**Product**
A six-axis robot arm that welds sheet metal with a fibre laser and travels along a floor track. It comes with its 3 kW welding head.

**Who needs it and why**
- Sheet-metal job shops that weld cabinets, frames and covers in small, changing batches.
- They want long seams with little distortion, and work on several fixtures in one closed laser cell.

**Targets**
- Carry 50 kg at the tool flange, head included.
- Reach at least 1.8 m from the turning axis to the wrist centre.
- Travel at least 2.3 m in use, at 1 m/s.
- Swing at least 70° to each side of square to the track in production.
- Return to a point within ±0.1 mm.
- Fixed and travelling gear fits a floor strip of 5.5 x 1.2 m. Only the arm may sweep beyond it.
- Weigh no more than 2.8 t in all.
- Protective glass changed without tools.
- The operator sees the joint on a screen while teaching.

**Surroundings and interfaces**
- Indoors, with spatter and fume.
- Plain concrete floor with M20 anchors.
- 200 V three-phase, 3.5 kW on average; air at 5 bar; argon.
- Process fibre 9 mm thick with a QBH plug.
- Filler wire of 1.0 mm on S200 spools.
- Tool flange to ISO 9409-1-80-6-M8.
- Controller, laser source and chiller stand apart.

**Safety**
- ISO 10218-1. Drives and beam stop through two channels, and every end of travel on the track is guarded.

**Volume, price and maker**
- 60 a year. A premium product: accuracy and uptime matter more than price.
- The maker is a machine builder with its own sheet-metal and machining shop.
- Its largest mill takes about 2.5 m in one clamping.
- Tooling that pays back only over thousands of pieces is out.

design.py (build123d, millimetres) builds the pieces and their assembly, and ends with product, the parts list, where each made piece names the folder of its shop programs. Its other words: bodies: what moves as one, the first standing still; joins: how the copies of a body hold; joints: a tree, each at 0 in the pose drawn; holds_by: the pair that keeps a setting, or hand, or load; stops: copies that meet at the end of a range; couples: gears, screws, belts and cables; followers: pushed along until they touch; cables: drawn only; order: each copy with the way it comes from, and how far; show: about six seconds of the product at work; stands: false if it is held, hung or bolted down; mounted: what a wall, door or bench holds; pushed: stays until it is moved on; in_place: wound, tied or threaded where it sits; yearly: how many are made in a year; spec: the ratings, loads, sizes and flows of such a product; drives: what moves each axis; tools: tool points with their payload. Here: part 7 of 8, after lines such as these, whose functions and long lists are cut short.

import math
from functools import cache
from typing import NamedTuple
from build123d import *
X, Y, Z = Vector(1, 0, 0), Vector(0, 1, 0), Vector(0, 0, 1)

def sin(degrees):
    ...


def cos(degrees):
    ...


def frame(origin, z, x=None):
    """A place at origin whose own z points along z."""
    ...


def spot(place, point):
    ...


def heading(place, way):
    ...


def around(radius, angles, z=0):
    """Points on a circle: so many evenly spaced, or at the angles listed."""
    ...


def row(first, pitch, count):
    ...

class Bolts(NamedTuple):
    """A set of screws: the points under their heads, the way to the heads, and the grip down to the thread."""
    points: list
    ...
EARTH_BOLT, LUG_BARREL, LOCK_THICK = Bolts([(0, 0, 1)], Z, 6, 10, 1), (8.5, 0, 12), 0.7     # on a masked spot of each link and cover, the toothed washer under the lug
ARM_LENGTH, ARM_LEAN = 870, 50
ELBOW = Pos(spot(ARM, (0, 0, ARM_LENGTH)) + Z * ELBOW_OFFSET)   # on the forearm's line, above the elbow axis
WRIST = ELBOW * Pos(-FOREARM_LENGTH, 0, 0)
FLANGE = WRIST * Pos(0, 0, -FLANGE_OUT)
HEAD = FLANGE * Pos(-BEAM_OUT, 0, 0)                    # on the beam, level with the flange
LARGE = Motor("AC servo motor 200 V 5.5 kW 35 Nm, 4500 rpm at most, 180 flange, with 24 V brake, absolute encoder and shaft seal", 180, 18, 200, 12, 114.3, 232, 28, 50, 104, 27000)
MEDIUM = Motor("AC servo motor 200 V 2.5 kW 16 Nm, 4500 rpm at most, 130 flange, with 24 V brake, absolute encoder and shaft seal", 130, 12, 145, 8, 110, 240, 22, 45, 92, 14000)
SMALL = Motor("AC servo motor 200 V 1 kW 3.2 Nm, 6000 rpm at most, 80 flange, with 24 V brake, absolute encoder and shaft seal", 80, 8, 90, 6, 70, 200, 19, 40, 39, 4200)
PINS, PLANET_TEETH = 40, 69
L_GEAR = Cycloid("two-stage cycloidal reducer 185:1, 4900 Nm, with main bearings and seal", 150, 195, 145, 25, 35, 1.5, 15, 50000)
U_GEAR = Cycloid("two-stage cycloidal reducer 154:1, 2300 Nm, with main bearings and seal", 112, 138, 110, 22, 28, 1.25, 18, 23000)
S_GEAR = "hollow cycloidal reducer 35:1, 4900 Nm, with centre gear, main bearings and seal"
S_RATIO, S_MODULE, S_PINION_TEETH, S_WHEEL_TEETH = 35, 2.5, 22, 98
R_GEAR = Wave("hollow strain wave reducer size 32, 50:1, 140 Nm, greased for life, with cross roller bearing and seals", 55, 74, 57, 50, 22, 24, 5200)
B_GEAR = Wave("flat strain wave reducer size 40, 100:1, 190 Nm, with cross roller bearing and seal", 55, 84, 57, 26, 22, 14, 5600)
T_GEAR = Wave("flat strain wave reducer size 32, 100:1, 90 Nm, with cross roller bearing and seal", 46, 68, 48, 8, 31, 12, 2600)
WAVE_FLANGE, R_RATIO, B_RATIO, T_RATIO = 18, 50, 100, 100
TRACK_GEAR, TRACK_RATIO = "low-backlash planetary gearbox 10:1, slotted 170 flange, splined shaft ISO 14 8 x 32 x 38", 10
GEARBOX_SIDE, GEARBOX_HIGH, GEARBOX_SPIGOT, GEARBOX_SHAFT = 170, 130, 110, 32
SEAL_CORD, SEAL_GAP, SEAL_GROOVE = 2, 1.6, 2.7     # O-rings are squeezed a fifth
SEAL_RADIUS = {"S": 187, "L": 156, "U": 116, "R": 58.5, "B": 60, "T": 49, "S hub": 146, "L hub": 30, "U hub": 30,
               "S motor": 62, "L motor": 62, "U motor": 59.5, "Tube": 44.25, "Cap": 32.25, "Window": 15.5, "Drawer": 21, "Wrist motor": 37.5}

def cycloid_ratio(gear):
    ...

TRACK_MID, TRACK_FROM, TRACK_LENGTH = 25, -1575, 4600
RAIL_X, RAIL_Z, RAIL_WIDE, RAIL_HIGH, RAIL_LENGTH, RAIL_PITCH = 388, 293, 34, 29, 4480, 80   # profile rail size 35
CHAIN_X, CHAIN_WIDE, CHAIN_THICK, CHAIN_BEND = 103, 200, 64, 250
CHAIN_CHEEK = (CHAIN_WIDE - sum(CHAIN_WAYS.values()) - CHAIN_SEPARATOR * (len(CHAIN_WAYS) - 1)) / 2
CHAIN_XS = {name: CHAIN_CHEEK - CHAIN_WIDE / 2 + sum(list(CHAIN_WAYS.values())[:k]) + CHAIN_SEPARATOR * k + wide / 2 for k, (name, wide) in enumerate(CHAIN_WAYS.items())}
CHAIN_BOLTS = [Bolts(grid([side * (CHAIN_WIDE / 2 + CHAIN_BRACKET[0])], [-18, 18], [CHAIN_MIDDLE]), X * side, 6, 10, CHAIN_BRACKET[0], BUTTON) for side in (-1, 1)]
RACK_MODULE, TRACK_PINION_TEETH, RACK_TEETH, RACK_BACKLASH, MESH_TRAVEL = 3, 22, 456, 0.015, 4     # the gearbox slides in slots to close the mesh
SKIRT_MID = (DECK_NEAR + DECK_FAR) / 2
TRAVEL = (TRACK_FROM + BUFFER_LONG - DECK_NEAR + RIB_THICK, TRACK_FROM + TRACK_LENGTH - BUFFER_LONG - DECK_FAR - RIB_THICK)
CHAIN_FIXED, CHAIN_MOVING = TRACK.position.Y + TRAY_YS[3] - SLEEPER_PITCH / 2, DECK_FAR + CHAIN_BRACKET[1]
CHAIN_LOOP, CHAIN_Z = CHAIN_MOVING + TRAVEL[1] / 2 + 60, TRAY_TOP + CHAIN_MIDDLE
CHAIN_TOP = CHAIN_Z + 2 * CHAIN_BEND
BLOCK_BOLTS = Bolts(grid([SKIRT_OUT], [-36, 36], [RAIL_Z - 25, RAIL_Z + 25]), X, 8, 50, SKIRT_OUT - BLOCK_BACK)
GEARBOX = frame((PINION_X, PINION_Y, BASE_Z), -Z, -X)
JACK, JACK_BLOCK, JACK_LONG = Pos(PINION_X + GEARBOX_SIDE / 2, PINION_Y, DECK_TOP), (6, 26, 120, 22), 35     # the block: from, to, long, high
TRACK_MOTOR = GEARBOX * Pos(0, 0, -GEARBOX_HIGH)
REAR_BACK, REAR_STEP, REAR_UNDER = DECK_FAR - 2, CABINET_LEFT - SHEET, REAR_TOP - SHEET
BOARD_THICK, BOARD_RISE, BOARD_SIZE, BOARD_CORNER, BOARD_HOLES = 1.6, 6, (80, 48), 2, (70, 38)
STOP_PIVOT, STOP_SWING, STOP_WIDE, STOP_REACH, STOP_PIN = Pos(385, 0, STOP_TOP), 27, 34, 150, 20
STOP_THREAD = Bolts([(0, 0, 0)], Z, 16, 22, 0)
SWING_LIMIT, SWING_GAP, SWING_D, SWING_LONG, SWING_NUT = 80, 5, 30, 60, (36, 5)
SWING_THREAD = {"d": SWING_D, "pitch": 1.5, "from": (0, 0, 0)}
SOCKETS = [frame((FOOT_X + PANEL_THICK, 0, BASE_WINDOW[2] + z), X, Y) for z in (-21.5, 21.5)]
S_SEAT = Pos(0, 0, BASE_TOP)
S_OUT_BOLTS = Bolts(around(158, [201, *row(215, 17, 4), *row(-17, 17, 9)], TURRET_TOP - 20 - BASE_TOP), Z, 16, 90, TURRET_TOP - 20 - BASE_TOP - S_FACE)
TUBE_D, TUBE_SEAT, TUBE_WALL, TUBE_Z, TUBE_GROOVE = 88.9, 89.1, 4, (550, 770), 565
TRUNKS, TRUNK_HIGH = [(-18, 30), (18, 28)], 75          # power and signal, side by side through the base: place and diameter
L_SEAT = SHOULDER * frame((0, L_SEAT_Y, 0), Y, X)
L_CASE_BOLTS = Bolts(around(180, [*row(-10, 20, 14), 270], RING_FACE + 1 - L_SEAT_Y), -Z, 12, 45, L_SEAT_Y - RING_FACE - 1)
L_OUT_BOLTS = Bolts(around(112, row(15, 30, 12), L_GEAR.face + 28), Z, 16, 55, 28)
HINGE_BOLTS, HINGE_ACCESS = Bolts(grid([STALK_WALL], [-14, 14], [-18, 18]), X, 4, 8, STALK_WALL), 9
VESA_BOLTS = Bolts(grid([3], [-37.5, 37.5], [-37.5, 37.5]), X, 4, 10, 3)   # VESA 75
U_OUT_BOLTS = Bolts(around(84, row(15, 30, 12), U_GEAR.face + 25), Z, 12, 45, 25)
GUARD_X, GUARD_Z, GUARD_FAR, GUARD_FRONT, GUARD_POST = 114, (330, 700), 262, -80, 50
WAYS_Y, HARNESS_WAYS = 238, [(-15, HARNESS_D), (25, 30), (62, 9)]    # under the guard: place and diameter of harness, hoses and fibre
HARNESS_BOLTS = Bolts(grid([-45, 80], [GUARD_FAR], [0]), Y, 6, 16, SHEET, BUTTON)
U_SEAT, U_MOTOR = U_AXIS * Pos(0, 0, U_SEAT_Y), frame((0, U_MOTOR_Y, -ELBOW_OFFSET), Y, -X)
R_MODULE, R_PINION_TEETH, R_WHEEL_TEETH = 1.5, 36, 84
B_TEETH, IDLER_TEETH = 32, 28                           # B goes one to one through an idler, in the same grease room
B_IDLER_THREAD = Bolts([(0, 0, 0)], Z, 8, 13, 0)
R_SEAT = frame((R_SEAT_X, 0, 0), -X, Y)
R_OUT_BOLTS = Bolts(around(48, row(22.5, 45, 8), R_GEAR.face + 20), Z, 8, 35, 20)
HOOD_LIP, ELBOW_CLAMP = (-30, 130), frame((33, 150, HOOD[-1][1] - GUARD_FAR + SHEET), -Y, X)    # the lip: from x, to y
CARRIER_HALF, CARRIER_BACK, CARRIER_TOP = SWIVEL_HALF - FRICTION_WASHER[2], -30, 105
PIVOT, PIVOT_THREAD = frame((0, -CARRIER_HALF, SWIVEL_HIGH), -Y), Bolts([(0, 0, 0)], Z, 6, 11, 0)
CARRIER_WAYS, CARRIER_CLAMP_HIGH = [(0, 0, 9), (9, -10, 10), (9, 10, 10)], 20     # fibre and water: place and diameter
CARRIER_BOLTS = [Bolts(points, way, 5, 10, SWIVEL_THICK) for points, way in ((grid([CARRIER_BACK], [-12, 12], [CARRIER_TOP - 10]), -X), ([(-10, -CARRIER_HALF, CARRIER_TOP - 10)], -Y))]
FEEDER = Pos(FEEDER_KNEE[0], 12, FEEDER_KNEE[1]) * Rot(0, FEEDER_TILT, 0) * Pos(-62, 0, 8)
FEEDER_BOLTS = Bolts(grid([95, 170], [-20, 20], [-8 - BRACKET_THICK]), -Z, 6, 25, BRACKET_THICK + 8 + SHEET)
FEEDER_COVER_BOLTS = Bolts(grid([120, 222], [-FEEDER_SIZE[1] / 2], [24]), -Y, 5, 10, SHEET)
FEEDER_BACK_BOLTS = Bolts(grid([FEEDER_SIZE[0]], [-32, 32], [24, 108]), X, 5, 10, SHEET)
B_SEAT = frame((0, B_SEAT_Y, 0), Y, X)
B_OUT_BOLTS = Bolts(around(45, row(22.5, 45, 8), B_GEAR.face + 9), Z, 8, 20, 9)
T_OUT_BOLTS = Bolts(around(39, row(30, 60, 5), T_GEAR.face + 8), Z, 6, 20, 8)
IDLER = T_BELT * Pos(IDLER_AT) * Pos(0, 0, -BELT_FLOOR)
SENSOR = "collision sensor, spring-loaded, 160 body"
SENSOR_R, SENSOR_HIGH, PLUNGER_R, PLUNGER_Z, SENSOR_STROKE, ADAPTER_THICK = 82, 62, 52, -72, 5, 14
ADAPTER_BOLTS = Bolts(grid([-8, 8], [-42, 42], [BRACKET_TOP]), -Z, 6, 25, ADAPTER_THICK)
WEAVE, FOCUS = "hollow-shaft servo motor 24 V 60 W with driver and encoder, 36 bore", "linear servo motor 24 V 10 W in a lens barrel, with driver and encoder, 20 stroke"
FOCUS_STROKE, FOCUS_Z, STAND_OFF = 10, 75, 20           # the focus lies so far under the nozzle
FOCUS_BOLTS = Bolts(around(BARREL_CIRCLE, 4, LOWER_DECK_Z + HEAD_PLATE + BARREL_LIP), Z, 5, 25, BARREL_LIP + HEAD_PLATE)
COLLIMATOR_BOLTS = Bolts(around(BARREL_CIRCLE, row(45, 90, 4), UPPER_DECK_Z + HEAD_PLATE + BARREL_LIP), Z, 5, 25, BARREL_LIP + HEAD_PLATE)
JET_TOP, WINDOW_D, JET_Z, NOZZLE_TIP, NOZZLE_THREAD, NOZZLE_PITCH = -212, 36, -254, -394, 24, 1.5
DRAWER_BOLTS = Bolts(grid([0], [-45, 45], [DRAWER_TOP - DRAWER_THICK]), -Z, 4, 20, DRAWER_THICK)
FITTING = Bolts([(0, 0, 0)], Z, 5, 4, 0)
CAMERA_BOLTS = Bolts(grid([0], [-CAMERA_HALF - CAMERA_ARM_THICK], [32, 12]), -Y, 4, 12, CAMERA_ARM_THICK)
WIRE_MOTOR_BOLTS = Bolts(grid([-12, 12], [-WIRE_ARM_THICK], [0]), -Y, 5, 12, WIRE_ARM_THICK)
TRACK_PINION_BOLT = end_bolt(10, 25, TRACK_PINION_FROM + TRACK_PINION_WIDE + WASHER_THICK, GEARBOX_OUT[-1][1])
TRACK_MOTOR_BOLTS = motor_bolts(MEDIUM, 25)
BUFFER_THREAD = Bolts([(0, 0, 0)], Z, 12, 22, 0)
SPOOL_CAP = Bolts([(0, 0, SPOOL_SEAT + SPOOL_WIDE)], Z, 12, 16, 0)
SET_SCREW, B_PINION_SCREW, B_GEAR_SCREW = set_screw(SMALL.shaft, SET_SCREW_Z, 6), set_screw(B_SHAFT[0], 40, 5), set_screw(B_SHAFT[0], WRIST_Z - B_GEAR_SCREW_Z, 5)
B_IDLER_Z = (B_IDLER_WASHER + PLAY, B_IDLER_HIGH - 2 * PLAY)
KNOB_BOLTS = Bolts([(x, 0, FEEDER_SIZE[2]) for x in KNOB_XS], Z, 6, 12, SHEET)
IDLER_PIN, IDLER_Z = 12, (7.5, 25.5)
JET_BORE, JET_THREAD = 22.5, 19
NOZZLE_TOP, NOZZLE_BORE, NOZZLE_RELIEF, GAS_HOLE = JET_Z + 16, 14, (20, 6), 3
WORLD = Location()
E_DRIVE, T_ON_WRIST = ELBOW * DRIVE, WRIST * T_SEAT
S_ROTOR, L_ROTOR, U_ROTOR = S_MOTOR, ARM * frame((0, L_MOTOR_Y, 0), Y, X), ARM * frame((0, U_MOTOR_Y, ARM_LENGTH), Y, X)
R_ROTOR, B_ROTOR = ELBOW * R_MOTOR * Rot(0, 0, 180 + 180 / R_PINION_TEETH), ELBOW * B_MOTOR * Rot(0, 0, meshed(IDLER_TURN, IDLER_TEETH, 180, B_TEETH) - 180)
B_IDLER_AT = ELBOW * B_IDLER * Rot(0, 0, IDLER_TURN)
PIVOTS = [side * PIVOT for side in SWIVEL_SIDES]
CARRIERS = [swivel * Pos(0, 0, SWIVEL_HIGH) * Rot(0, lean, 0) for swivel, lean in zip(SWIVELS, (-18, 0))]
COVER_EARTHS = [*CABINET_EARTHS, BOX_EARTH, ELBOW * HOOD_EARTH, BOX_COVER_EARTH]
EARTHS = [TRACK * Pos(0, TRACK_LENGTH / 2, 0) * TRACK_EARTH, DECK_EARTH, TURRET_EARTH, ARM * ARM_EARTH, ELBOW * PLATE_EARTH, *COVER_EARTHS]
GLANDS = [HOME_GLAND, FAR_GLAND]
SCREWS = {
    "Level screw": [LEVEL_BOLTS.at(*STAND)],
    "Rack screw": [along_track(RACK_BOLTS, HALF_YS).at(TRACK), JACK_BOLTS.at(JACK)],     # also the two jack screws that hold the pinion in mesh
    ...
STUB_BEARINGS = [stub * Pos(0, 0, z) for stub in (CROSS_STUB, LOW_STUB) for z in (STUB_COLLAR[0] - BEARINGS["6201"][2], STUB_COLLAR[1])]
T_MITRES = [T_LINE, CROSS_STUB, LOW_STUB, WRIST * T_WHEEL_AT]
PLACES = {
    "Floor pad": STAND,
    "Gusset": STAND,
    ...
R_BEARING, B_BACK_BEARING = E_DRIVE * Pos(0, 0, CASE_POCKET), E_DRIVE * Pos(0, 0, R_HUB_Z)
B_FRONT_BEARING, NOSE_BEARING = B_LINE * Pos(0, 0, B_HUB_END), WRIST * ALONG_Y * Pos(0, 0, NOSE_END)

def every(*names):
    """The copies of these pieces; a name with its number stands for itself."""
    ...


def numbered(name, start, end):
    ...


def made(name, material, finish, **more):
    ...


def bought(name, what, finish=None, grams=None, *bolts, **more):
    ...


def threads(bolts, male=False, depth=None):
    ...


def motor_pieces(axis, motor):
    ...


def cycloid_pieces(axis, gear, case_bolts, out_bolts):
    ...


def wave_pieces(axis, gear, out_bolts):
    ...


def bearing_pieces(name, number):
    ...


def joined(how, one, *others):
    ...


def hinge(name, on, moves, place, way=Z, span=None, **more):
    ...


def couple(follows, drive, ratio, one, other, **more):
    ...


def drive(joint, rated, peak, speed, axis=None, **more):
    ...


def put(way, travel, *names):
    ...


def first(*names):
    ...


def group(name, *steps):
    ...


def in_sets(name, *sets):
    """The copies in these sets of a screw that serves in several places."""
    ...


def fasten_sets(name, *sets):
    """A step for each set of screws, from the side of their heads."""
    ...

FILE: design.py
def fasten(*names):
    return [step for name in names for step in fasten_sets(name, *range(len(SCREWS[name])))]


def fasten_from_the_sides(name, travel=0):
    """For screws whose heads face another part of the arm."""
    bolts = SCREWS[name][0]
    return [{"put": [copy for copy, p in zip(every(name), bolts.points) if (p.Y > 0) == (side > 0)], "path": [tuple(bolts.way * (travel or bolts.length + 3)), (0, 500 * side, 0)]} for side in (-1, 1)]


def cable(d, finish, *runs):
    """Each run is a body, a place, and points there; the cable heads from each point's neighbour to the next."""
    points = [(body, spot(place, p)) for body, place, *some in runs for p in some]
    ways = [((points[min(k + 1, len(points) - 1)][1] - p).normalized() if k + 1 < len(points) else Vector()) + ((p - points[k - 1][1]).normalized() if k else Vector()) for k, (body, p) in enumerate(points)]
    return {"d": d, "finish": finish, "through": [[body, tuple(p), tuple(way.normalized())] for (body, p), way in zip(points, ways)]}


def quarter(body, place, radius):
    """A run round a quarter circle, which starts along -x and ends at the place, along its -z."""
    return body, place, *[(radius * (1 - cos(a)), 0, radius * sin(a)) for a in row(90, -22.5, 5)]


def lead(body, place, motor, socket, out=40):
    """The last run of a cable, into a motor's power (0) or encoder (1) socket."""
    tip, z = motor.plug * (1, 0.85)[socket], -motor.length * (0.71, 0.9)[socket]
    return body, place, (0, -tip - out, z), (0, -tip, z)


def under_guard(way):
    return [(HARNESS_WAYS[way][0], WAYS_Y, z) for z in (GUARD_Z[0] - 50, GUARD_Z[0] + 20, GUARD_Z[1] - 60, GUARD_Z[1])]


def elbow_clamp(way):
    return "elbow", ELBOW * ELBOW_CLAMP, *[(HARNESS_WAYS[way][0], WAYS_Y, z) for z in (-14, 0, 14)]


def carrier_clamp(k, way):
    return ("elbow", "head")[k], CARRIERS[k], *[(*CARRIER_WAYS[way][:2], CARRIER_TOP + z) for z in (-CARRIER_CLAMP_HIGH - 2, -CARRIER_CLAMP_HIGH / 2, 15)[::(1, -1)[k]]]

def in_chain(x, start=CHAIN_FIXED - 130, end=REAR_BACK - 30):
    """Two runs, on the track and on the carriage, so far beside the chain's middle."""
    place = Pos(CHAIN_X + x, 0)
    return (("track", place, *[(0, y, CHAIN_Z) for y in (start, CHAIN_FIXED + 40, CHAIN_LOOP - 140)], *[(0, *p) for p in CHAIN_TURN[:3]]),
            ("carriage", place, *[(0, *p) for p in CHAIN_TURN[3:]], *[(0, y, CHAIN_TOP) for y in (CHAIN_LOOP - 140, CHAIN_MOVING + 40, end + 30, end)]))


def tie(body, place, at, way, radius, finish, d):
    return cable(d, finish, (body, place * frame(at, Vector(way).normalized()), *around(radius, row(0, 45, 9))))


def from_board(body, place, plug, up=25):
    return body, place, (*plug, BOARD_THICK), (*plug, up)


def to_fitting(k, way=1):
    return "head", PLACES["Fitting"][k], *[(0, 0, z) for z in (32, 18, 5)[::way]]


def earth_lead(k, body, place, *points):
    return cable(4, "#9fbf20 plastic", (body, PLACES["Earth lug"][k], LUG_BARREL, Vector(LUG_BARREL) + Z * 12), (body, place, *points))


def earth_steps(k):
    way = heading(EARTHS[k], Z)
    return put(way, 5, f"Earth lock washer-{k + 1}") + put(way, 5, f"Earth lug-{k + 1}") + put(way, 13, f"Earth screw-{k + 1}")


def cover_earth_steps(k):
    return put(heading(COVER_EARTHS[k], -Z), 5, f"Earth nut-{k + 1}") + earth_steps(len(EARTHS) - len(COVER_EARTHS) + k)


def earth(*numbers):
    return [f"Earth {part}-{k}" for k in numbers for part in ("lock washer", "lug", "screw")]


def gland_steps(k):
    way = heading(GLANDS[k], Z)
    return put(way, 12, f"Gland-{k + 1}") + put(-way, 10, f"Gland nut-{k + 1}")


def jack_steps(k):
    return group(f"jack {k}", first(in_sets("Rack screw", 1)[k - 1]), put(-X, JACK_LONG, f"Jack nut-{k}")) + put(X, JACK_LONG, f"@jack {k}")


def chain_steps(k):
    return put(Z, 60, f"Drag chain-{k + 1}") + fasten_sets("Tray screw", 2 * k + 1, 2 * k + 2)


def swivel_pieces(k):
    counts = {"Swivel lug": 2, "Swivel disc": 2, "Hose carrier": 1, "Carrier clamp": 1, "Pivot bush": 2, "Friction washer": 4, "Pivot spring": 2, "Pivot screw": 2, "Pivot nut": 2}
    return [copy for name, count in counts.items() for copy in numbered(name, k * count + 1, (k + 1) * count)] + in_sets("Tower plate screw", 2 * k + 1, 2 * k + 2)


def pivot_steps(swivel, end):
    sides, place, steps = [(k, heading(PIVOTS[k - 1], Z)) for k in (2 * swivel + 1, 2 * swivel + 2)], CARRIERS[swivel], []
    for k, out in sides:
        steps += group(f"lug {k}", first(f"Swivel lug-{k}"), put(out, 10, f"Pivot bush-{k}"), put(out, 10, f"Swivel disc-{k}"), fasten_sets("Tower plate screw", k)) + put(Z, 20, f"@lug {k}")
    steps += fasten_sets(f"{end} lug screw", 0)
    steps += group(f"{end} carrier", first(f"Hose carrier-{swivel + 1}"), put(heading(place, Z), 25, f"Carrier clamp-{swivel + 1}"), fasten_sets(f"{end} lug screw", 1, 2)) + put(Z, 60, f"@{end} carrier")
    for k, out in sides:
        steps += put(heading(place, X), 45, f"Friction washer-{2 * k - 1}") + put(out, 5, f"Friction washer-{2 * k}") + put(out, 5, f"Pivot spring-{k}") + put(out, 25, f"Pivot screw-{k}") + put(-out, 10, f"Pivot nut-{k}")
    return steps


def stub_steps(k, name):
    bearings = [[f"Stub bearing {ring}-{2 * k - 1 + end}" for ring in ("inner", "outer")] for end in (0, 1)]
    return group(name, first(f"Stub shaft-{k}"), put(Y, 45, *bearings[0]), put(-Y, 45, *bearings[1]), put(Y, 25, f"T mitre-{k + 1}"),
                 put(heading(T_MITRES[k], X), 25, f"T pin-{k + 1}"), put(heading(T_MITRES[k], X), 6, f"Stub key-{k}"))


RED, DARK, PALE, BLACK, FOIL = "#c8201c paint", "#4a4b52 paint", "#d9d9dc paint", "black rubber", "aluminium"
STEEL, STRONG_STEEL, SHEET_STEEL, ALUMINIUM, SHEET_ALUMINIUM, GEAR_STEEL = "mild steel S235", "structural steel S355", "steel DC01", "aluminium 6061-T6", "aluminium 5052-H32", "alloy steel 42CrMo4"
GUIDE = "linear guide size 35, rail 4480 with two long ball blocks"
FEEDER_UP = heading(FEEDER, Z)
CHAIN_TURN = [(CHAIN_LOOP + CHAIN_BEND * sin(a), CHAIN_Z + CHAIN_BEND * (1 - cos(a))) for a in row(0, 30, 7)]
CHAIN_START, JUNCTION = (spot(run[1], run[k]) for run, k in zip(in_chain(CHAIN_XS["switches"]), (2, -1)))    # the ends of the switches' line, which has the earth core
HARNESS_START, SPLICE, FAN_OUT = (235, 8, 512), (0, 0, TUBE_Z[1]), (125, -155, 15)    # where the harness branches: in the base, on the turret and in the elbow box
LOOP_TOP, HOSE_FORK, FEEDER_LEADS = (148, -100, 118), (150, -130, 40), (208, -66, 225)
PLUG_END, TRUNK_BEND = Pos(0, 0, 78), 100
FIBRE, LINER, STRAP = "#e3c018 plastic", "grey rubber", "#4b4632 rubber"
DRAWER_THREAD = Bolts([(0, 0, 0)], Z, DRAWER_BOLTS.size, DRAWER_BOLTS.length, 0)
TOOL_THREAD = {"d": NOZZLE_THREAD, "pitch": NOZZLE_PITCH, "from": (0, 0, JET_Z)}

product = {
    "name": "Fibre laser welding robot on a floor track",
    "yearly": 60,
    "pieces": {
        **made("Floor pad", STEEL, DARK),
        **made("Sleeper", STEEL, DARK),
        **made("Beam", STEEL, DARK),
        **made("Gusset", STEEL, DARK),
        **made("Track end", STEEL, DARK),
        **made("Rack ledge", STEEL, DARK),
        **bought("Rack", "hardened rack module 3, 30 x 30, matched lengths to 4300", "blackened steel", material="steel C45"),
        **bought("Rail", GUIDE, "steel", 28000),
        **made("Rail ledge", STEEL, DARK),
        **made("End dog", STEEL, DARK),
        **made("Far dog", STEEL, DARK),
        **bought("Earth lug", "angled ring terminal M6, 6 mm2", "zinc steel", material="copper"),
        **bought("Earth lock washer", "toothed lock washer DIN 6798 A 6.4", "zinc steel"),
        **bought("Earth nut", "CLINCH M6"),
        **made("Beam cover", STEEL, DARK),
        **made("Chain tray", SHEET_STEEL, DARK),
        **made("Chain trough", SHEET_STEEL, DARK),
        **made("Chain bracket", STEEL, DARK),
        **bought("Drag chain", "drag chain 45 x 178 inside, 64 x 200 outside, R 250, 2650 long, with five separators and end links with M6 inserts", "black plastic", 3500,
                 threads=[t for bolts in CHAIN_BOLTS for t in threads(bolts, depth=CHAIN_CHEEK)]),
        **bought("Buffer", "cellular urethane buffer 100 x 150, 1200 J, with M12 stud", "black plastic", 900, threads=threads(BUFFER_THREAD, True, BUFFER_THREAD.length)),
        **bought("Guide block", GUIDE, "steel", 1900, BLOCK_BOLTS),
        **made("Deck", STEEL, RED),
        **made("Skirt", STEEL, RED),
        **made("Block shim", "steel C45", "steel"),
        **made("Near pinion guard", SHEET_STEEL, RED),
        **made("Far pinion guard", SHEET_STEEL, RED),
        **made("Pinion pan", SHEET_STEEL, RED),
        **made("Cleat", STEEL, RED),
        **made("Jack block", STEEL, RED),
        **bought("Jack nut", "ISO4032 M8"),
        **bought("Gearbox washer", "thick washer DIN 7349, 10.5 x 25 x 4, 300 HV", "blackened steel", material="steel C45"),
        **made("End rib", STEEL, RED),
        **made("Middle rib", STEEL, RED),
        **made("Far rib", STEEL, RED),
        **made("Cabinet frame", STEEL, RED),
        **made("Hem stay", STEEL, RED),
        **made("Vent frame", STEEL, RED),
        **made("Vent panel", SHEET_STEEL, RED),
        **made("Front cabinet", SHEET_STEEL, RED),
        **made("Conduit plate", SHEET_STEEL, RED),
        **made("Inner wall", SHEET_STEEL, RED),
        **made("Cover post", STEEL, RED),
        **bought("Cabinet nut", "CLINCH M5"),
        **made("Rear cabinet wall", SHEET_STEEL, RED),
        **made("Rear cabinet back", SHEET_STEEL, RED),
        **made("Rear cabinet top", SHEET_STEEL, RED),
        **made("Rear cabinet hood", SHEET_STEEL, RED),
        **made("Rear cabinet side", SHEET_STEEL, RED),
        **made("Rear cabinet cheek", SHEET_STEEL, RED),
        **made("Rear cabinet lid", SHEET_STEEL, RED),
        **bought("Grommet", "slit snap-in grommet 20 x 9", BLACK, material="TPE"),
        **bought("Gland", "GLAND M16"),
        **bought("Gland nut", "ISO4035 M16x1.5"),
        **bought("Twist clamp", "hinged cable clamp 34 on a foot, with rubber liner", "black plastic", 60),
        **bought("Base clamp", "hinged cable clamp for two lines, 30 and 28, on a foot, with rubber liners", "black plastic", 160),
        **bought("Base dowel", "ISO2338 12x40"),
        **bought("Conduit flange", "flange fitting for corrugated conduit 62", "black plastic", 140),
        **bought("Conduit elbow", "push-in elbow 45 degrees for corrugated conduit 62", "black plastic", 110),
        **bought("Home switch", "inductive home and end switch 24 V, 15 mm range", "dark grey paint", 600),
        **bought("Swing switch", "two-channel inductive safety switch M30 x 1.5, flush, 24 V, 12 mm range, on while it sees metal, with angled plug", "stainless steel", 160, threads=[{"male": True, **SWING_THREAD, "to": (0, 0, SWING_LONG)}]),
        **bought("Swing switch nut", "sensor nut M30 x 1.5, 36 across flats", "stainless steel", threads=[{"male": False, **SWING_THREAD, "to": (0, 0, SWING_NUT[1])}]),
        **made("Switch post", STEEL, RED),
        **bought("Cable clip", "self-adhesive cable tie mount", "white plastic", 2),
        **made("Battery board", "FR4", "green"),
        **bought("Battery board spacer", "nylon spacer 6 x 3.2 x 6", "white plastic", material="PA6"),
        **bought("Gearbox", TRACK_GEAR, "aluminium", 10000, TRACK_MOTOR_BOLTS.at(Pos(0, 0, -GEARBOX_HIGH))),
        **bought("Gearbox output", TRACK_GEAR, "steel", 2800, TRACK_PINION_BOLT),
        **bought("Gearbox input", TRACK_GEAR, "steel", 600),
        **made("Track pinion", GEAR_STEEL, "steel"),
        **bought("Track pinion washer", "shaft end washer 42 x 11 x 4", "steel"),
        **motor_pieces("Track", MEDIUM),
        **made("Base", "cast iron", RED),
        **made("Connector panel", STRONG_STEEL, RED),
        **made("Stop shelf", STRONG_STEEL, RED),
        **made("Stop block", STRONG_STEEL, RED),
        **bought("Stop buffer", "urethane buffer pad 40 x 24 x 10, 90 Shore A", BLACK, material="TPU"),
        **made("Stop lever", STRONG_STEEL, "zinc steel"),
        **bought("Stop pivot", "shoulder screw ISO 7379 20 x 25, thread M16", "zinc steel", threads=threads(STOP_THREAD, True, STOP_THREAD.length)),
        **made("Stop dog", "steel C45", "blackened steel"),
        **bought("Socket", "heavy-duty connector, keyed, 500 V, with 70 A, 40 A, 16 A or signal modules, entry for cable to 32", "grey paint", 450),
        **{f"{name} seal": {"bought": f"ORING {2 * radius - SEAL_CORD:g}x{SEAL_CORD}", "material": "rubber FKM"} for name, radius in SEAL_RADIUS.items()},
        **bought("S reducer", S_GEAR, RED, 38000),
        **bought("S carrier", S_GEAR, "steel", 48000, S_OUT_BOLTS),
        **bought("S wheel", S_GEAR, "steel", 8000),
        **made("Turret", "ductile iron", RED),
        **made("Harness tube", STEEL, "zinc steel"),
        **motor_pieces("S", LARGE),
        **made("S pinion", GEAR_STEEL, "steel"),
        **bought("S pinion washer", "shaft end washer 38 x 9 x 4", "steel"),
        **cycloid_pieces("L", L_GEAR, [L_CASE_BOLTS], L_OUT_BOLTS),
        **motor_pieces("L", LARGE),
        **made("Box rail", STEEL, RED),
        **made("Turret box wall", SHEET_STEEL, RED),
        **made("Turret box hood", SHEET_STEEL, RED),
        **made("Turret box lid", SHEET_STEEL, RED),
        **made("Turret box back", SHEET_STEEL, RED),
        **made("Junction box", SHEET_STEEL, RED),
        **made("Junction lid", SHEET_STEEL, RED),
        **made("Junction rail", STEEL, RED),
        **made("Conduit shelf", SHEET_STEEL, RED),
        **made("Stalk foot", STEEL, RED),
        **made("Stalk", STEEL, RED),
        **made("Stalk cap", SHEET_STEEL, RED),
        **made("Monitor post", STEEL, RED),
        **bought("Monitor mount", "tilting monitor mount VESA 75", "black paint", 400, HINGE_BOLTS),
        **bought("Monitor", "12 inch LCD monitor 24 V", "#cfcabb plastic", 1900, VESA_BOLTS),
        **bought("Screen", "12 inch LCD monitor 24 V", "black plastic", 300),
        **made("Lower arm", "ductile iron", RED),
        **made("Shoulder cover", STEEL, RED),
        **made("Elbow cover", STEEL, RED),
        **made("Cable guard", SHEET_STEEL, RED),
        **bought("Guard post", "steel spacer 14 x 8.4 x 50", "zinc steel"),
        **bought("Guard nut", "CLINCH M5"),
        **bought("Harness clamp", "cable clamp for three lines, with M6 inserts", "black plastic", 70, HARNESS_BOLTS),
        **bought("Spool hub", "wire spool hub with friction brake", "black plastic", 260, SPOOL_CAP),
        **bought("Wire spool", "filler wire 1.0 on spool S200", "stainless steel", 5300),
        **bought("Spool cap", "spool clamping cap with stud M12", "black plastic", 70, threads=threads(Bolts([(0, 0, 0)], Z, 12, 16, 0), True, 16)),
        **cycloid_pieces("U", U_GEAR, [], U_OUT_BOLTS),
        **made("Elbow housing", "ductile iron", RED),
        **motor_pieces("U", MEDIUM),
        **made("Motor plate", ALUMINIUM, RED),
        **made("Drive case", ALUMINIUM, RED),
        **bought("Case seal", "O-ring 202 x 2, laid in a shaped groove", BLACK, material="rubber FKM"),
        **bought("Plate dowel", "ISO2338 8x40"),
        **made("Motor stool", ALUMINIUM, "aluminium"),
        **motor_pieces("R", SMALL),
        **made("R pinion", GEAR_STEEL, "steel"),
        **made("R wheel", GEAR_STEEL, "steel"),
        **made("R shaft", "steel C45", "steel"),
        **bought("R back key", "parallel key DIN 6885-3 A 10x6x14", "steel"),
        **bought("R front key", "parallel key DIN 6885-3 A 10x6x25", "steel"),
        **bearing_pieces("R bearing", "6807"),
        **motor_pieces("B", SMALL),
        **made("B motor gear", GEAR_STEEL, "steel"),
        **bought("B motor gear washer", "shaft end washer 28 x 6.6 x 3", "steel"),
        **made("B idler", GEAR_STEEL, "steel"),
        **bought("B idler bearing", "drawn cup needle bearing HK1012", "steel", 5),
        **bought("B idler washer", "thrust washer AS1024, 10 x 24 x 1", "steel"),
        **bought("B idler pin", "shoulder screw ISO 7379 10 x 16, thread M8, hardened and ground", "steel", threads=threads(B_IDLER_THREAD, True, B_IDLER_THREAD.length)),
        **made("B shaft gear", GEAR_STEEL, "steel"),
        **made("B shaft", "steel C45", "steel"),
        **bought("B front key", "parallel key DIN 6885-3 A 8x5x14", "steel"),
        **bought("B back key", "parallel key DIN 6885-3 A 8x5x18", "steel"),
        **bearing_pieces("B back bearing", "6905"),
        **bearing_pieces("B front bearing", "6005"),
        **bought("B pinion", "mitre gear m2 z30, hardened, bore 25 with keyway", "steel", material="case-hardening steel 16MnCr5", threads=threads(B_PINION_SCREW, depth=4.6)),
        **bought("Needle bearing", "drawn cup needle bearing HK1210", "steel", 5),
        **bought("Steady bush", "oiled sintered bush 12 x 15 x 16", "bronze", material="sintered bronze"),
        **motor_pieces("T", SMALL),
        **bought("Coupling", "keyed double-disc coupling 19 to 12", "steel", 330, threads=threads(SET_SCREW, depth=6)),
        **made("T shaft", "hardened shaft steel", "steel"),
        **bought("T key", "parallel key DIN 6885 A 4x4x16", "steel"),
        **bought("T thrust washer", "bronze thrust washer 12 x 22", "bronze", material="sintered bronze"),
        **bought("T clip", "DIN6799 10"),
        **made("Forearm", "ductile iron", RED),
        **made("Forearm channel", "stainless steel 304", "stainless steel"),
        **made("R mark", "stainless steel 304", "stainless steel"),
        **made("Hose saddle", STEEL, "black paint"),
        **made("Stay", ALUMINIUM, "aluminium"),
        **made("Hoop", SHEET_ALUMINIUM, "aluminium"),
        **made("Elbow box", SHEET_STEEL, RED),
        **made("Elbow box rim", SHEET_STEEL, RED),
        **made("Roof plate", SHEET_ALUMINIUM, "aluminium"),
        **made("Swivel lug", SHEET_ALUMINIUM, "aluminium"),
        **made("Swivel disc", SHEET_ALUMINIUM, "aluminium"),
        **made("Hose carrier", SHEET_ALUMINIUM, "aluminium"),
        **bought("Carrier clamp", "split hose clamp for 9, 10 and 10, with M4 inserts", "grey plastic", 45, *CARRIER_BOLTS),
        **bought("Pivot bush", "dry plain bush 8 x 10 x 6", "grey plastic", material="POM"),
        **bought("Friction washer", "friction washer 8.2 x 20 x 1.6, resin-bonded", "black plastic", 1),
        **bought("Pivot spring", "DIN137 M8"),
        **bought("Pivot screw", "shoulder screw ISO 7379 8 x 10, thread M6", "blackened steel", threads=threads(PIVOT_THREAD, True, PIVOT_THREAD.length)),
        **bought("Pivot nut", "ISO7040 M6"),
        **made("Feeder bracket", STRONG_STEEL, RED),
        **bought("Feeder spacer", "insulating spacer 14 x 6.4 x 8", "black plastic", material="PA6-GF30"),
        **made("Feeder tray", SHEET_STEEL, RED),
        **made("Feeder side", SHEET_STEEL, RED),
        **made("Feeder cover", SHEET_STEEL, RED),
        **bought("Wire drive", "four-roll wire drive with gear motor 24 V 90 W", "black paint", 3800, FEEDER_BOLTS, FEEDER_COVER_BOLTS, FEEDER_BACK_BOLTS, KNOB_BOLTS),
        **bought("Knob", "knurled knob 34 with stud M6x12", "black plastic", 22, threads=threads(Bolts([(0, 0, 0)], Z, 6, 12, 0), True, 12)),
        **wave_pieces("R", R_GEAR, R_OUT_BOLTS),
        **made("Wrist base", "ductile iron", RED),
        **made("Wrist cap", ALUMINIUM, RED),
        **made("Keeper", "stainless steel 304", "stainless steel"),
        **made("B mark", "stainless steel 304", "stainless steel"),
        **made("T mark", "stainless steel 304", "stainless steel"),
        **wave_pieces("B", B_GEAR, B_OUT_BOLTS),
        **bought("B wheel", "mitre gear m2 z30, hardened, bore 15", "steel", material="case-hardening steel 16MnCr5"),
        **bought("B pin", "spring pin ISO 8752 4 x 30", "blackened steel", material="spring steel"),
        **bought("T mitre", "mitre gear m1.5 z18, hardened, bore 12", "steel", material="case-hardening steel 16MnCr5"),
        **bought("T pin", "spring pin ISO 8752 4 x 22", "blackened steel", material="spring steel"),
        **made("Stub shaft", GEAR_STEEL, "steel"),
        **bought("Stub key", "parallel key DIN 6885 A 4x4x16", "steel"),
        **bearing_pieces("Stub bearing", "6201"),
        **bought("T pulley", "timing pulley 3GT, 3 mm pitch, 44 teeth, 15 wide, bore 12", "aluminium", 60),
        **bought("Pulley washer", "shaft end washer 18 x 5.3 x 1.5", "steel"),
        **bought("T belt", "oil-proof polyurethane timing belt 327-3GT-15, 3 mm pitch", BLACK, 18, material="TPU"),
        **bought("Idler hub", "eccentric belt idler 20 x 18 with needle bearing", "steel", 20),
        **bought("Idler roller", "eccentric belt idler 20 x 18 with needle bearing", "steel", 28),
        **bearing_pieces("Nose bearing", "6809"),
        **made("Bend arm", ALUMINIUM, RED),
        **made("Bend housing", ALUMINIUM, RED),
        **bought("Bend dowel", "ISO2338 6x16"),
        **made("Belt case", ALUMINIUM, RED),
        **made("Belt cover", "aluminium A356", RED),
        **wave_pieces("T", T_GEAR, T_OUT_BOLTS),
        **made("Tool flange", "steel C45", "#b5a642 zinc steel"),
        **bought("Tool dowel", "ISO2338 8x28"),
        **bought("Sensor case", SENSOR, "#8d8c92 paint", 2600),
        **bought("Sensor plunger", SENSOR, "black paint", 700, ADAPTER_BOLTS),
        **made("Adapter", "steel C45", "zinc steel"),
        **bought("Adapter dowel", "ISO2338 6x28"),
        **bought("Bracket dowel", "ISO2338 6x16"),
        **made("Head bracket", ALUMINIUM, "aluminium"),
        **made("Head block", ALUMINIUM, "aluminium"),
        **bought("Weave motor", WEAVE, "aluminium", 900, FOCUS_BOLTS),
        **bought("Weave rotor", WEAVE, "steel", 250),
        **bought("Wedge", "fused silica wedge 38, coated for 1080 nm", "clear", 12, material="glass"),
        **made("Lower deck", SHEET_ALUMINIUM, "aluminium"),
        **bought("Focus barrel", FOCUS, "black paint", 1900, COLLIMATOR_BOLTS),
        **bought("Focus slide", FOCUS, "aluminium", 80),
        **bought("Focus lens", "fused silica lens 38, f 500, coated for 1080 nm", "clear", 15, material="glass"),
        **made("Head board", "FR4", "green"),
        **bought("Head board spacer", "nylon spacer 6 x 3.2 x 6", "white plastic", material="PA6"),
        **made("Upper deck", SHEET_ALUMINIUM, "aluminium"),
        **bought("Collimator", "water-cooled fibre collimator f 100 with QBH socket and interlock", "aluminium", 1100),
        **made("Tower", "aluminium 6063-T6", "aluminium"),
        **made("Tower plate", SHEET_ALUMINIUM, "aluminium"),
        **made("Tower cap", SHEET_ALUMINIUM, "aluminium"),
        **made("Hose post", "aluminium 6063-T6", "aluminium"),
        **bought("Hose collar", "ribbed plug-in hose holder for square tube 45", "black plastic", 40, material="TPE"),
        **made("Lower skin", SHEET_ALUMINIUM, PALE),
        **made("Skin ledge", SHEET_ALUMINIUM, PALE),
        **made("Hatch", SHEET_ALUMINIUM, PALE),
        **bought("Hatch nut", "CLINCH M5"),
        **made("Upper skin", SHEET_ALUMINIUM, PALE),
        **made("Skin strip", SHEET_ALUMINIUM, PALE),
        **made("Window housing", ALUMINIUM, "aluminium"),
        **made("Window drawer", ALUMINIUM, "aluminium"),
        **bought("Drawer knob", "knurled screw DIN 464 M4x20", "stainless steel", threads=threads(DRAWER_THREAD, True, DRAWER_THREAD.length)),
        **bought("Window", "fused silica cover glass 36 x 3, coated", "clear", 7, material="glass"),
        **made("Cross jet", ALUMINIUM, "aluminium", threads=[{"male": False, **TOOL_THREAD, "to": (0, 0, JET_Z + JET_THREAD)}]),
        **made("Nozzle", "copper", "copper", threads=[{"male": True, **TOOL_THREAD, "to": (0, 0, NOZZLE_TOP)}]),
        **made("Gas sleeve", "copper", "copper"),
        **made("Wire guide", "stainless steel 304", "stainless steel"),
        **made("Guide holder", ALUMINIUM, "aluminium"),
        **bought("Fitting", "push-in fitting for tube 6, thread M5 with sealing coat", "chrome", material="brass C360", threads=threads(FITTING, True, FITTING.length)),
        **made("Manifold", ALUMINIUM, "aluminium"),
        **bought("Valve", "solenoid valve 2/2, 24 V 5 W, flange mounted", "black paint", 260),
        **made("Camera arm", SHEET_ALUMINIUM, "aluminium"),
        **bought("Camera", "CCD camera 24 V 3 W with lens, laser filter, hood and spatter glass", "dark grey paint", 320, CAMERA_BOLTS),
        **made("Wire arm", SHEET_ALUMINIUM, "aluminium"),
        **bought("Wire puller", "in-line wire pull drive with hollow-shaft motor 24 V 20 W", "dark grey paint", 650, WIRE_MOTOR_BOLTS),
        **{name: {"bought": f"{sets[0].kind} M{sets[0].size}x{sets[0].length}"} for name, sets in SCREWS.items()},
    },
    "bodies": {
        "track": every("Floor pad", "Sleeper", "Beam", "Gusset", "Track end", "Rack ledge", "Rack", "Rail", "Rail ledge", "End dog", "Far dog", *earth(1), "Drag chain-1",
            "Beam cover", "Chain tray", "Chain trough", "Chain bracket-1", "Buffer", "Level screw", *in_sets("Rack screw", 0), "End dog screw", *in_sets("Tray screw", 0, 1, 2), "Rail screw", "Beam cover screw"),
        "carriage": every(*earth(2, 6, 7), "Earth nut-1", "Earth nut-2", "Guide block", "Deck", "Skirt", "Block shim", "Near pinion guard", "Far pinion guard", "Pinion pan",
            "Cleat", "End rib", "Middle rib", "Cabinet frame", "Hem stay", "Vent frame", "Vent panel", "Front cabinet", *numbered("Cabinet nut", 1, 4), "Rear cabinet wall", "Rear cabinet back",
            "Rear cabinet top", "Rear cabinet hood", "Rear cabinet side", "Rear cabinet cheek", "Grommet-1", "Gland", "Gland nut", "Base clamp", "Base dowel",
            "Conduit flange-1", "Home switch", "Cable clip", "Battery board", "Battery board spacer", "Gearbox", "Track motor", "Base", "Connector panel", "Stop shelf",
            "Stop block", "Stop pivot", "Socket", "S seal", "S reducer", "Block screw", "Gearbox screw", "Track motor screw", "Battery board screw", "Home switch screw",
            "Vent screw", "Front cabinet screw", "Rear cabinet screw", "Cabinet conduit screw", "Base clamp screw", "Base bolt", "Panel screw", "Socket screw",
            "S case screw", "Far rib", "Chain bracket-2", "Drag chain-2", *in_sets("Tray screw", 3, 4), "Stop buffer", "Swing switch", "Swing switch nut", "Switch post",
            "Jack block", *in_sets("Rack screw", 1), "Jack nut", "Gearbox washer", "Conduit plate", "Inner wall", "Cover post",
            "Rear cabinet lid", *numbered("Hatch nut", 3, 10), *in_sets("Hatch screw", 1)),
        "turret": every(*earth(3, 8, 10), "Earth nut-3", "Earth nut-5", "Twist clamp", "Conduit flange-2", "Conduit elbow", "Stop dog", "S carrier", "Turret",
            "Harness tube", "Tube seal", "S hub seal", "S motor seal", "S motor", "L seal", "L reducer", "L motor seal", "L motor", "Box rail", "Turret box wall",
            "Turret box hood", "Turret box lid", "Turret box back", "Junction box", "Junction lid", *numbered("Cabinet nut", 5, 8), "Stalk foot", "Stalk", "Stalk cap", "Monitor post",
            "Monitor mount", "Monitor", "Screen", "S output screw", "S motor screw", "S grease plug", "Stop dog screw", "Turret clamp screw",
            "L case screw", "L motor screw", "L grease plug", "Box rail screw", "Turret box screw", "Turret conduit screw", "Stalk screw", "Mount screw",
            "Monitor screw", "Junction rail", "Conduit shelf"),
        "lower arm": every(*earth(4), "L carrier", "L hub seal", "Lower arm", "Shoulder cover", "Elbow cover", "Cable guard", "Guard post",
            "Guard nut", "Harness clamp-1", "Harness clamp-2", "Spool hub", "Wire spool", "Spool cap", "U carrier", "U hub seal", "L output screw", "Hub cover screw",
            "Guard screw", "Guard post screw", *in_sets("Harness clamp screw", 0), "Spool hub screw", "U output screw"),
        "elbow": every(*earth(5, 9), "Earth nut-4", "Grommet-2", "U seal", "U reducer", "Elbow housing", "U motor seal", "U motor", "Motor plate",
            "Drive case", "Plate dowel", "Motor stool", "R motor", "R bearing outer", "B motor", "B idler pin", "B idler washer", "T motor", "Forearm", "Forearm channel", "R mark",
            "Hose saddle", "Stay", "Hoop", "Elbow box", "Elbow box rim", "Roof plate", *swivel_pieces(0), "Harness clamp-3", *in_sets("Harness clamp screw", 1),
            "Feeder bracket", "Feeder spacer", "Feeder tray", "Feeder side", "Feeder cover", "Wire drive", "Knob", "R seal", "R reducer",
            "Case seal", "Wrist motor seal", "U case screw", "U motor screw", "U grease plug", "Drive case screw", "Access plug", "Drain plug", "Motor plate screw", "Wrist motor screw",
            "T motor screw", "Forearm screw", "Channel screw", "Saddle screw", "Stay front screw", "Stay back screw", "Elbow box screw", "Roof screw", "Roof lug screw",
            "Feeder bracket screw", "Feeder screw", "Feeder cover screw", "R case screw"),
        "track pinion": every("Gearbox output", "Track pinion", "Track pinion washer", "Track pinion screw"),
        "track rotor": every("Gearbox input", "Track rotor"),
        "stop lever": every("Stop lever"),
        "S wheel": every("S wheel"),
        "S rotor": every("S rotor", "S pinion", "S pinion washer", "S pinion screw"),
        "L planet 1": every("L planet-1"),
        "L planet 2": every("L planet-2"),
        "L planet 3": every("L planet-3"),
        "L rotor": every("L rotor", "L sun", "L sun screw"),
        "U planet 1": every("U planet-1"),
        "U planet 2": every("U planet-2"),
        "U planet 3": every("U planet-3"),
        "U rotor": every("U rotor", "U sun", "U sun screw"),
        "R rotor": every("R rotor", "R pinion", "R set screw"),
        "R shaft": every("R wheel", "R shaft", "R back key", "R front key", "R bearing inner", "B back bearing outer", "R input"),
        "B rotor": every("B rotor", "B motor gear", "B motor gear washer", "B motor gear screw"),
        "B idler": every("B idler", "B idler bearing"),
        "B shaft": every("B shaft gear", "B shaft", "B front key", "B back key", "B back bearing inner", "B front bearing inner", "B pinion", "Needle bearing",
            "Steady bush", "B pinion screw", "B gear screw"),
        "wrist": every("B front bearing outer", "R output", "Wrist base", "Wrist cap", "Cap seal", "Keeper", "B mark", "B seal", "B reducer", "Stub bearing outer-1",
            "Stub bearing outer-2", "Nose bearing inner", "R output screw", "Cap screw", "Cap grease plug", "Keeper screw", *in_sets("B mark screw", 0), "B case screw"),
        "T shaft": every("T rotor", "Coupling", "T shaft", "T key", "T thrust washer", "T clip", "T mitre-1", "T pin-1", "T set screw"),
        "head": every(*swivel_pieces(1), "Sensor plunger", "Adapter", "Adapter dowel", "Bracket dowel", "Head bracket", "Head block",
            "Weave motor", "Lower deck", "Focus barrel", "Head board", "Head board spacer", "Upper deck", "Collimator", "Tower", "Tower cap",
            "Tower plate", *in_sets("Tower plate screw", 0), "Hatch", *numbered("Hatch nut", 1, 2), *in_sets("Hatch screw", 0),
            "Hose post", "Hose collar", "Lower skin", "Skin ledge", "Upper skin", "Window housing", "Window drawer", "Drawer knob", "Window", "Window seal", "Drawer seal", "Cross jet", "Nozzle", "Gas sleeve",
            "Wire guide", "Guide holder", "Skin strip", "Fitting", "Manifold", "Valve", "Camera arm", "Camera", "Wire arm", "Wire puller", "Adapter screw", "Bracket top screw",
            "Bracket front screw", "Weave screw", "Focus screw", "Collimator screw", "Tower screw", "Head board screw", "Skin screw", "Head lug screw",
            "Window screw", "Jet screw", "Manifold screw", "Valve screw", "Camera arm screw", "Camera screw", "Wire arm screw", "Wire puller screw"),
        "bend": every("B output", "Stub bearing outer-3", "Stub bearing outer-4", "T belt", "Idler hub", "Nose bearing outer", "Bend arm", "Bend housing", "Belt case",
            "Belt cover", "Bend dowel", "Bend grease plug", "T seal", "T reducer", "B output screw", "Bend arm screw", "Belt case screw", "Belt cover screw", "Idler screw", "T case screw", "T mark", *in_sets("B mark screw", 1)),
        "B input": every("B input", "B wheel", "B pin"),
        "T cross": every("T mitre-2", "T pin-2", "Stub shaft-1", "Stub key-1", "Stub bearing inner-1", "Stub bearing inner-2", "T pulley-1", "Pulley washer-1",
            "Pulley screw-1"),
        "T lower": every("T mitre-3", "T pin-3", "Stub shaft-2", "Stub key-2", "Stub bearing inner-3", "Stub bearing inner-4", "T pulley-2", "Pulley washer-2",
            "Pulley screw-2"),
        "T input": every("T mitre-4", "T pin-4", "T input"),
        "T idler": every("Idler roller"),
        "flange": every("T output", "Tool flange", "Tool dowel", "Sensor case", "T output screw", "Sensor screw"),
        "wedge": every("Weave rotor", "Wedge"),
        "lens": every("Focus slide", "Focus lens"),
    },
    "joins": [
        *[[f"Floor pad-{k + 1}", f"Sleeper-{k % 6 + 1}", "weld"] for k in range(12)],    # MAG fillets throughout the bed and the carriage
        *[[f"Gusset-{k + 1}", other, "weld"] for k in range(12) for other in (f"Floor pad-{k + 1}", f"Beam-{k // 6 + 1}")],
        *joined("weld", "Beam-1", "Sleeper", "Track end", "Rail ledge-1", "Rail ledge-2"), *joined("weld", "Beam-2", "Sleeper", "Track end", "Rail ledge-3", "Rail ledge-4", "Rack ledge"),
        *joined("weld", "Chain tray-3", "Chain bracket-1"), *joined("weld", "Chain tray-4", "Chain trough-1"), *joined("weld", "Chain tray-5", "Chain trough-2"), *joined("weld", "Far rib", "Chain bracket-2"),
        *joined("weld", "Deck", "Skirt", "End rib", "Middle rib", "Far rib", "Cabinet frame", "Vent frame", "Cleat", "Near pinion guard", "Far pinion guard", "Jack block", "Cover post"), *joined("weld", "Middle rib", "Switch post"),
        *joined("weld", "Pinion pan", "Near pinion guard", "Far pinion guard"), *joined("weld", "Cabinet frame-1", "Hem stay-1"), *joined("weld", "Cabinet frame-2", "Hem stay-2"),
        *joined("weld", "Stop shelf", "Connector panel", "Stop block"),
        *joined("weld", "Rear cabinet top", "Rear cabinet wall", "Rear cabinet back", "Rear cabinet hood"),     # TIG, dressed, on all the covers
        *joined("weld", "Rear cabinet hood", "Rear cabinet side", "Rear cabinet cheek", "Rear cabinet back"),
        *joined("weld", "Turret box wall", "Turret box hood", "Turret box lid"), *joined("weld", "Turret box back", "Conduit shelf", "Junction box"),
        *joined("weld", "Junction box", "Junction lid"), *joined("weld", "Stalk", "Stalk foot", "Stalk cap", "Monitor post"),
        *joined("weld", "Elbow box", "Elbow box rim"), *joined("weld", "Feeder tray", "Feeder side"), *joined("weld", "Lower skin", "Skin ledge", "Skin strip"), *joined("weld", "Upper deck", "Hose post"),
        *joined("glue", "End rib", "Cable clip"), *joined("glue", "Turret", "Harness tube"), *joined("glue", "B shaft", "Steady bush"),
        *joined("glue", "Stop block-1", "Stop buffer-1"), *joined("glue", "Stop block-2", "Stop buffer-2"),
        *joined("glue", "Drive case", "R bearing outer"), *joined("glue", "Wrist base", "B front bearing outer"),     # retaining compound on the two shafts' fixed bearings
        *joined("glue", "Weave rotor", "Wedge"), *joined("glue", "Focus slide", "Focus lens"), *joined("solder", "Nozzle", "Gas sleeve"),     # silver solder
        *joined("snap", "Conduit plate", "Grommet-1"), *joined("snap", "Feeder tray", "Grommet-2"), *joined("snap", "T shaft", "T clip"),
        *joined("press", "Rear cabinet hood", *numbered("Hatch nut", 3, 6)), *joined("press", "Rear cabinet top", *numbered("Hatch nut", 7, 10)),
        *joined("press", "Conduit plate", *numbered("Cabinet nut", 1, 4)), *joined("press", "Conduit shelf", *numbered("Cabinet nut", 5, 8)), *joined("press", "Cable guard", "Guard nut"), *joined("press", "Lower skin", *numbered("Hatch nut", 1, 2)),
        *[[cover, nut, "press"] for cover, nut in zip(every("Front cabinet", "Rear cabinet back", "Turret box back", "Elbow box", "Turret box hood"), every("Earth nut"))],
        *joined("press", "Deck", "Base dowel"), *joined("press", "Drive case", "Plate dowel"), *joined("press", "Tool flange", "Tool dowel"),
        *joined("press", "Bend housing", "Bend dowel"), *joined("press", "Adapter", "Adapter dowel"), *joined("press", "Head block", "Bracket dowel"),
        *[[lug, bush, "press"] for lug, bush in zip(every("Swivel lug"), every("Pivot bush"))], *joined("press", "Hose post", "Hose collar"), *joined("press", "Conduit flange-2", "Conduit elbow"),
        *joined("press", "R shaft", "R wheel", "R bearing inner", "R back key", "R front key"),
        *joined("press", "R wheel", "B back bearing outer"), *joined("press", "B idler", "B idler bearing"),
        *joined("press", "B shaft", "B front bearing inner", "B front key", "B back key", "Needle bearing"),
        *joined("press", "Wrist base", "Nose bearing inner"),
        *joined("press", "T shaft", "T pin-1", "T key"), *joined("press", "T input", "T pin-4"), *joined("press", "B input", "B pin"),
        *joined("press", "Stub shaft-1", "Stub bearing inner-1", "Stub bearing inner-2", "T pin-2", "Stub key-1"),
        *joined("press", "Stub shaft-2", "Stub bearing inner-3", "Stub bearing inner-4", "T pin-3", "Stub key-2"),
    ],
    "joints": [
        {"name": "track", "type": "slide", "on": "track", "moves": "carriage", "at": (TRACK_MID, SKIRT_MID, RAIL_Z), "axis": (0, 1, 0), "range": TRAVEL},
        # The arm turns a full turn; while the conduit is fitted, its working range is 80 degrees either way, which the swing switch guards; the range given is the bare arm's
        hinge("S", "carriage", "turret", S_SEAT, Z, [-180, 180]),
        hinge("stop lever", "carriage", "stop lever", STOP_PIVOT, -Z, [0, 2 * STOP_SWING]),
        hinge("L", "turret", "lower arm", L_SEAT, -Z, [ARM_LEAN - 90, ARM_LEAN + 135]),

        # The controller ties U to L, so that the wire feeder stays off the turret; the range is given with the lower arm upright
        hinge("U", "lower arm", "elbow", ELBOW * U_SEAT, Z, [-40, 156], after={"L": ARM_LEAN}),
        # With the head's hose loops fitted, the controller keeps R within 60 degrees either way, where the tall loop still bends on 3.5 diameters; the range given is the bare arm's
        hinge("R", "elbow", "wrist", ELBOW * R_SEAT, Z, [-360, 360]),
        hinge("B", "wrist", "bend", WRIST * B_SEAT, Z, [90 - 125, 90 + 125]),
        hinge("T", "bend", "flange", T_ON_WRIST, Z, [-360, 360], after={"B": 90}),     # with the wrist straight; bent, the head meets the forearm
        # The sensor's springs also let the head tip aside; only its stroke is given
        {"name": "crash", "type": "slide", "on": "flange", "moves": "head", "at": tuple(spot(FLANGE, (0, 0, -50))), "axis": (0, 0, 1), "range": [0, SENSOR_STROKE], "holds_by": every("Sensor case", "Sensor plunger")},
        hinge("weave", "head", "wedge", HEAD * Pos(0, 0, -50)),
        {"name": "focus", "type": "slide", "on": "head", "moves": "lens", "at": tuple(spot(HEAD, (0, 0, FOCUS_Z))), "axis": (0, 0, 1), "range": [-FOCUS_STROKE, FOCUS_STROKE]},
        hinge("track pinion", "carriage", "track pinion", GEARBOX), hinge("track rotor", "carriage", "track rotor", TRACK_MOTOR),
        hinge("S wheel", "turret", "S wheel", S_SEAT * Pos(0, 0, 40)), hinge("S rotor", "turret", "S rotor", S_ROTOR),
        *[hinge(f"L planet {k + 1}", "lower arm", f"L planet {k + 1}", place) for k, place in enumerate(PLACES["L planet"])], hinge("L rotor", "turret", "L rotor", L_ROTOR),
        *[hinge(f"U planet {k + 1}", "lower arm", f"U planet {k + 1}", place) for k, place in enumerate(PLACES["U planet"])], hinge("U rotor", "elbow", "U rotor", U_ROTOR),
        hinge("R shaft", "elbow", "R shaft", R_BEARING), hinge("R rotor", "elbow", "R rotor", R_ROTOR),
        hinge("B input", "wrist", "B input", WRIST * B_SEAT), hinge("B shaft", "wrist", "B shaft", B_FRONT_BEARING), hinge("B rotor", "elbow", "B rotor", B_ROTOR),
        hinge("B idler", "elbow", "B idler", B_IDLER_AT * Pos(0, 0, sum(B_IDLER_Z) / 2)),
        hinge("T input", "bend", "T input", T_ON_WRIST), hinge("T lower", "bend", "T lower", STUB_BEARINGS[2]),
        hinge("T cross", "wrist", "T cross", STUB_BEARINGS[0]), hinge("T shaft", "wrist", "T shaft", B_FRONT_BEARING), hinge("T idler", "bend", "T idler", WRIST * IDLER * Pos(0, 0, sum(IDLER_Z) / 2)),
    ],
    "stops": [*[{"joint": "track", "at": end, "between": [rib, buffer]} for end, rib, buffer in zip(TRAVEL, every("End rib", "Far rib"), every("Buffer"))],
              *[{"joint": "stop lever", "at": end, "between": ["Stop lever-1", stop]} for end, stop in zip((0, 2 * STOP_SWING), every("Stop buffer"))]],
    "followers": [{"joint": "stop lever", "between": ["Stop lever-1", "Stop dog-1"], "pushed": True}],
    "couples": [
        couple("track pinion", "track", 360 / (math.pi * RACK_MODULE * TRACK_PINION_TEETH) * -1, "Track pinion", "Rack"),
        couple("track rotor", "track pinion", TRACK_RATIO, "Gearbox input", "Gearbox output", unit=True),
        couple("S wheel", "S", S_RATIO, "S wheel", "S carrier", unit=True),
        couple("S rotor", "S wheel", S_WHEEL_TEETH / S_PINION_TEETH, "S pinion", "S wheel"),
        *[couple(f"L planet {k}", "L", PINS, f"L planet-{k}", "L carrier", unit=True) for k in (1, 2, 3)],
        couple("L rotor", "L", -cycloid_ratio(L_GEAR), "L sun", "L planet-1"),
        *[couple(f"U planet {k}", "U", PINS, f"U planet-{k}", "U reducer", unit=True) for k in (1, 2, 3)],
        couple("U rotor", "U", -cycloid_ratio(U_GEAR), "U sun", "U planet-1"),
        couple("R shaft", "R", -R_RATIO, "R input", "R output", unit=True),
        couple("R rotor", "R shaft", -R_WHEEL_TEETH / R_PINION_TEETH, "R pinion", "R wheel"),
        couple("B input", "B", -B_RATIO, "B input", "B output", unit=True),
        couple("B shaft", "B input", -1, "B pinion", "B wheel"),
        couple("B idler", "B shaft", B_TEETH / IDLER_TEETH, "B idler", "B shaft gear"),
        couple("B rotor", "B idler", -IDLER_TEETH / B_TEETH, "B motor gear", "B idler"),
        couple("T input", "T", -T_RATIO, "T input", "T output", unit=True),
        couple("T lower", "T input", -1, "T mitre-3", "T mitre-4"),
        couple("T cross", "T lower", None, "T pulley-1", "T pulley-2", belt="T belt-1"),
        couple("T shaft", "T cross", -1, "T mitre-1", "T mitre-2"),
    ],
    "drives": [
        drive("track", 4300, 11000, 1000, "Track"), drive("S", 4300, 9800, 150), drive("L", 4900, 9800, 140), drive("U", 2050, 4600, 150),
        drive("R", 140, 280, 250), drive("B", 190, 430, 250, **{"with": "R"}),
        drive("T", 90, 200, 250, **{"with": "R"}),     # its motor turns with B as well
        drive("weave", 0.2, 0.6, 12000, "Weave", brake=False),
        {"joint": "focus", "by": every("Focus barrel", "Focus slide"), "rated": 40, "peak": 80, "speed": 50, "brake": False},
    ],
    "tools": [{"on": "Tool flange-1", "at": tuple(FLANGE.position), "payload_kg": 50}],
    # Supply, all from the controller, which stands apart:
    #   200 V three-phase from seven servo amplifiers, 3.5 kVA on average: S and L 42 A (110 peak), U and track 20 A (56), R, B and T 6 A (17)
    #   the arm's power trunk, 30 across, has 4 x 10 mm2 each for S and L, 4 x 4 for U, 4 x 1 each for R, B and T, and six brake pairs; the signal trunk, 28 across, has the encoders, the feeder and the monitor
    #   24 V, 6 A from the brake board to the seven brakes, in each motor's power cable; the stop circuit cuts amplifiers, brakes and beam in two channels
    #   5 V, 1.5 A to the seven encoders, by the signal socket; the battery board's 3.6 V keeps their counts: the arm's six behind the sockets, the track's by a lead of its own
    #   24 V, 8 A to the head board, which fuses the weave and focus motors, camera and valve, and passes back, on a plug of their own, the collision sensor's two channels and the fibre's interlock
    #   24 V, 5 A to the wire drive and puller; 24 V, 1 A to the monitor, the track's two end switches and the swing switch, which all go to the stop circuit
    #   earth, 6 mm2, to the track, the carriage, the turret, the lower arm, the elbow, both cabinets, both boxes and the turret's cover, each on a screw of its own
    "cables": [
        *[cable(CHAIN_THICK, BLACK, *in_chain(x, CHAIN_FIXED, CHAIN_MOVING)) for x in row((CHAIN_THICK - CHAIN_WIDE) / 2, (CHAIN_WIDE - CHAIN_THICK) / 4, 5)],
        # from the controller through the chain, each in its way: to the track motor, the base's power and signal sockets and the three switches
        cable(12, BLACK, *in_chain(CHAIN_XS["track"] - 4), ("carriage", WORLD, (31, 740, 746), (65, 601, 714), (31, 487, 705), (-32, 480, 702)), lead("carriage", TRACK_MOTOR, MEDIUM, 0)),
        cable(7, BLACK, *in_chain(CHAIN_XS["track"] + 6), ("carriage", WORLD, (39, 740, 764), (32, 609, 755), (-6, 544, 749), (-49, 546, 748)), lead("carriage", TRACK_MOTOR, MEDIUM, 1)),
        cable(TRUNKS[0][1], BLACK, *in_chain(CHAIN_XS["power"]), ("carriage", WORLD, (132, 695, 751), (301, 590, 597), (425, 503, 484), (464, 293, 473)), quarter("carriage", SOCKETS[0] * PLUG_END, TRUNK_BEND)),
        cable(TRUNKS[1][1], BLACK, *in_chain(CHAIN_XS["signal"]), ("carriage", WORLD, (94, 696, 751), (247, 578, 632), (397, 503, 541), (461, 298, 516)), quarter("carriage", SOCKETS[1] * PLUG_END, TRUNK_BEND)),
        cable(12, BLACK, *in_chain(CHAIN_XS["switches"])),
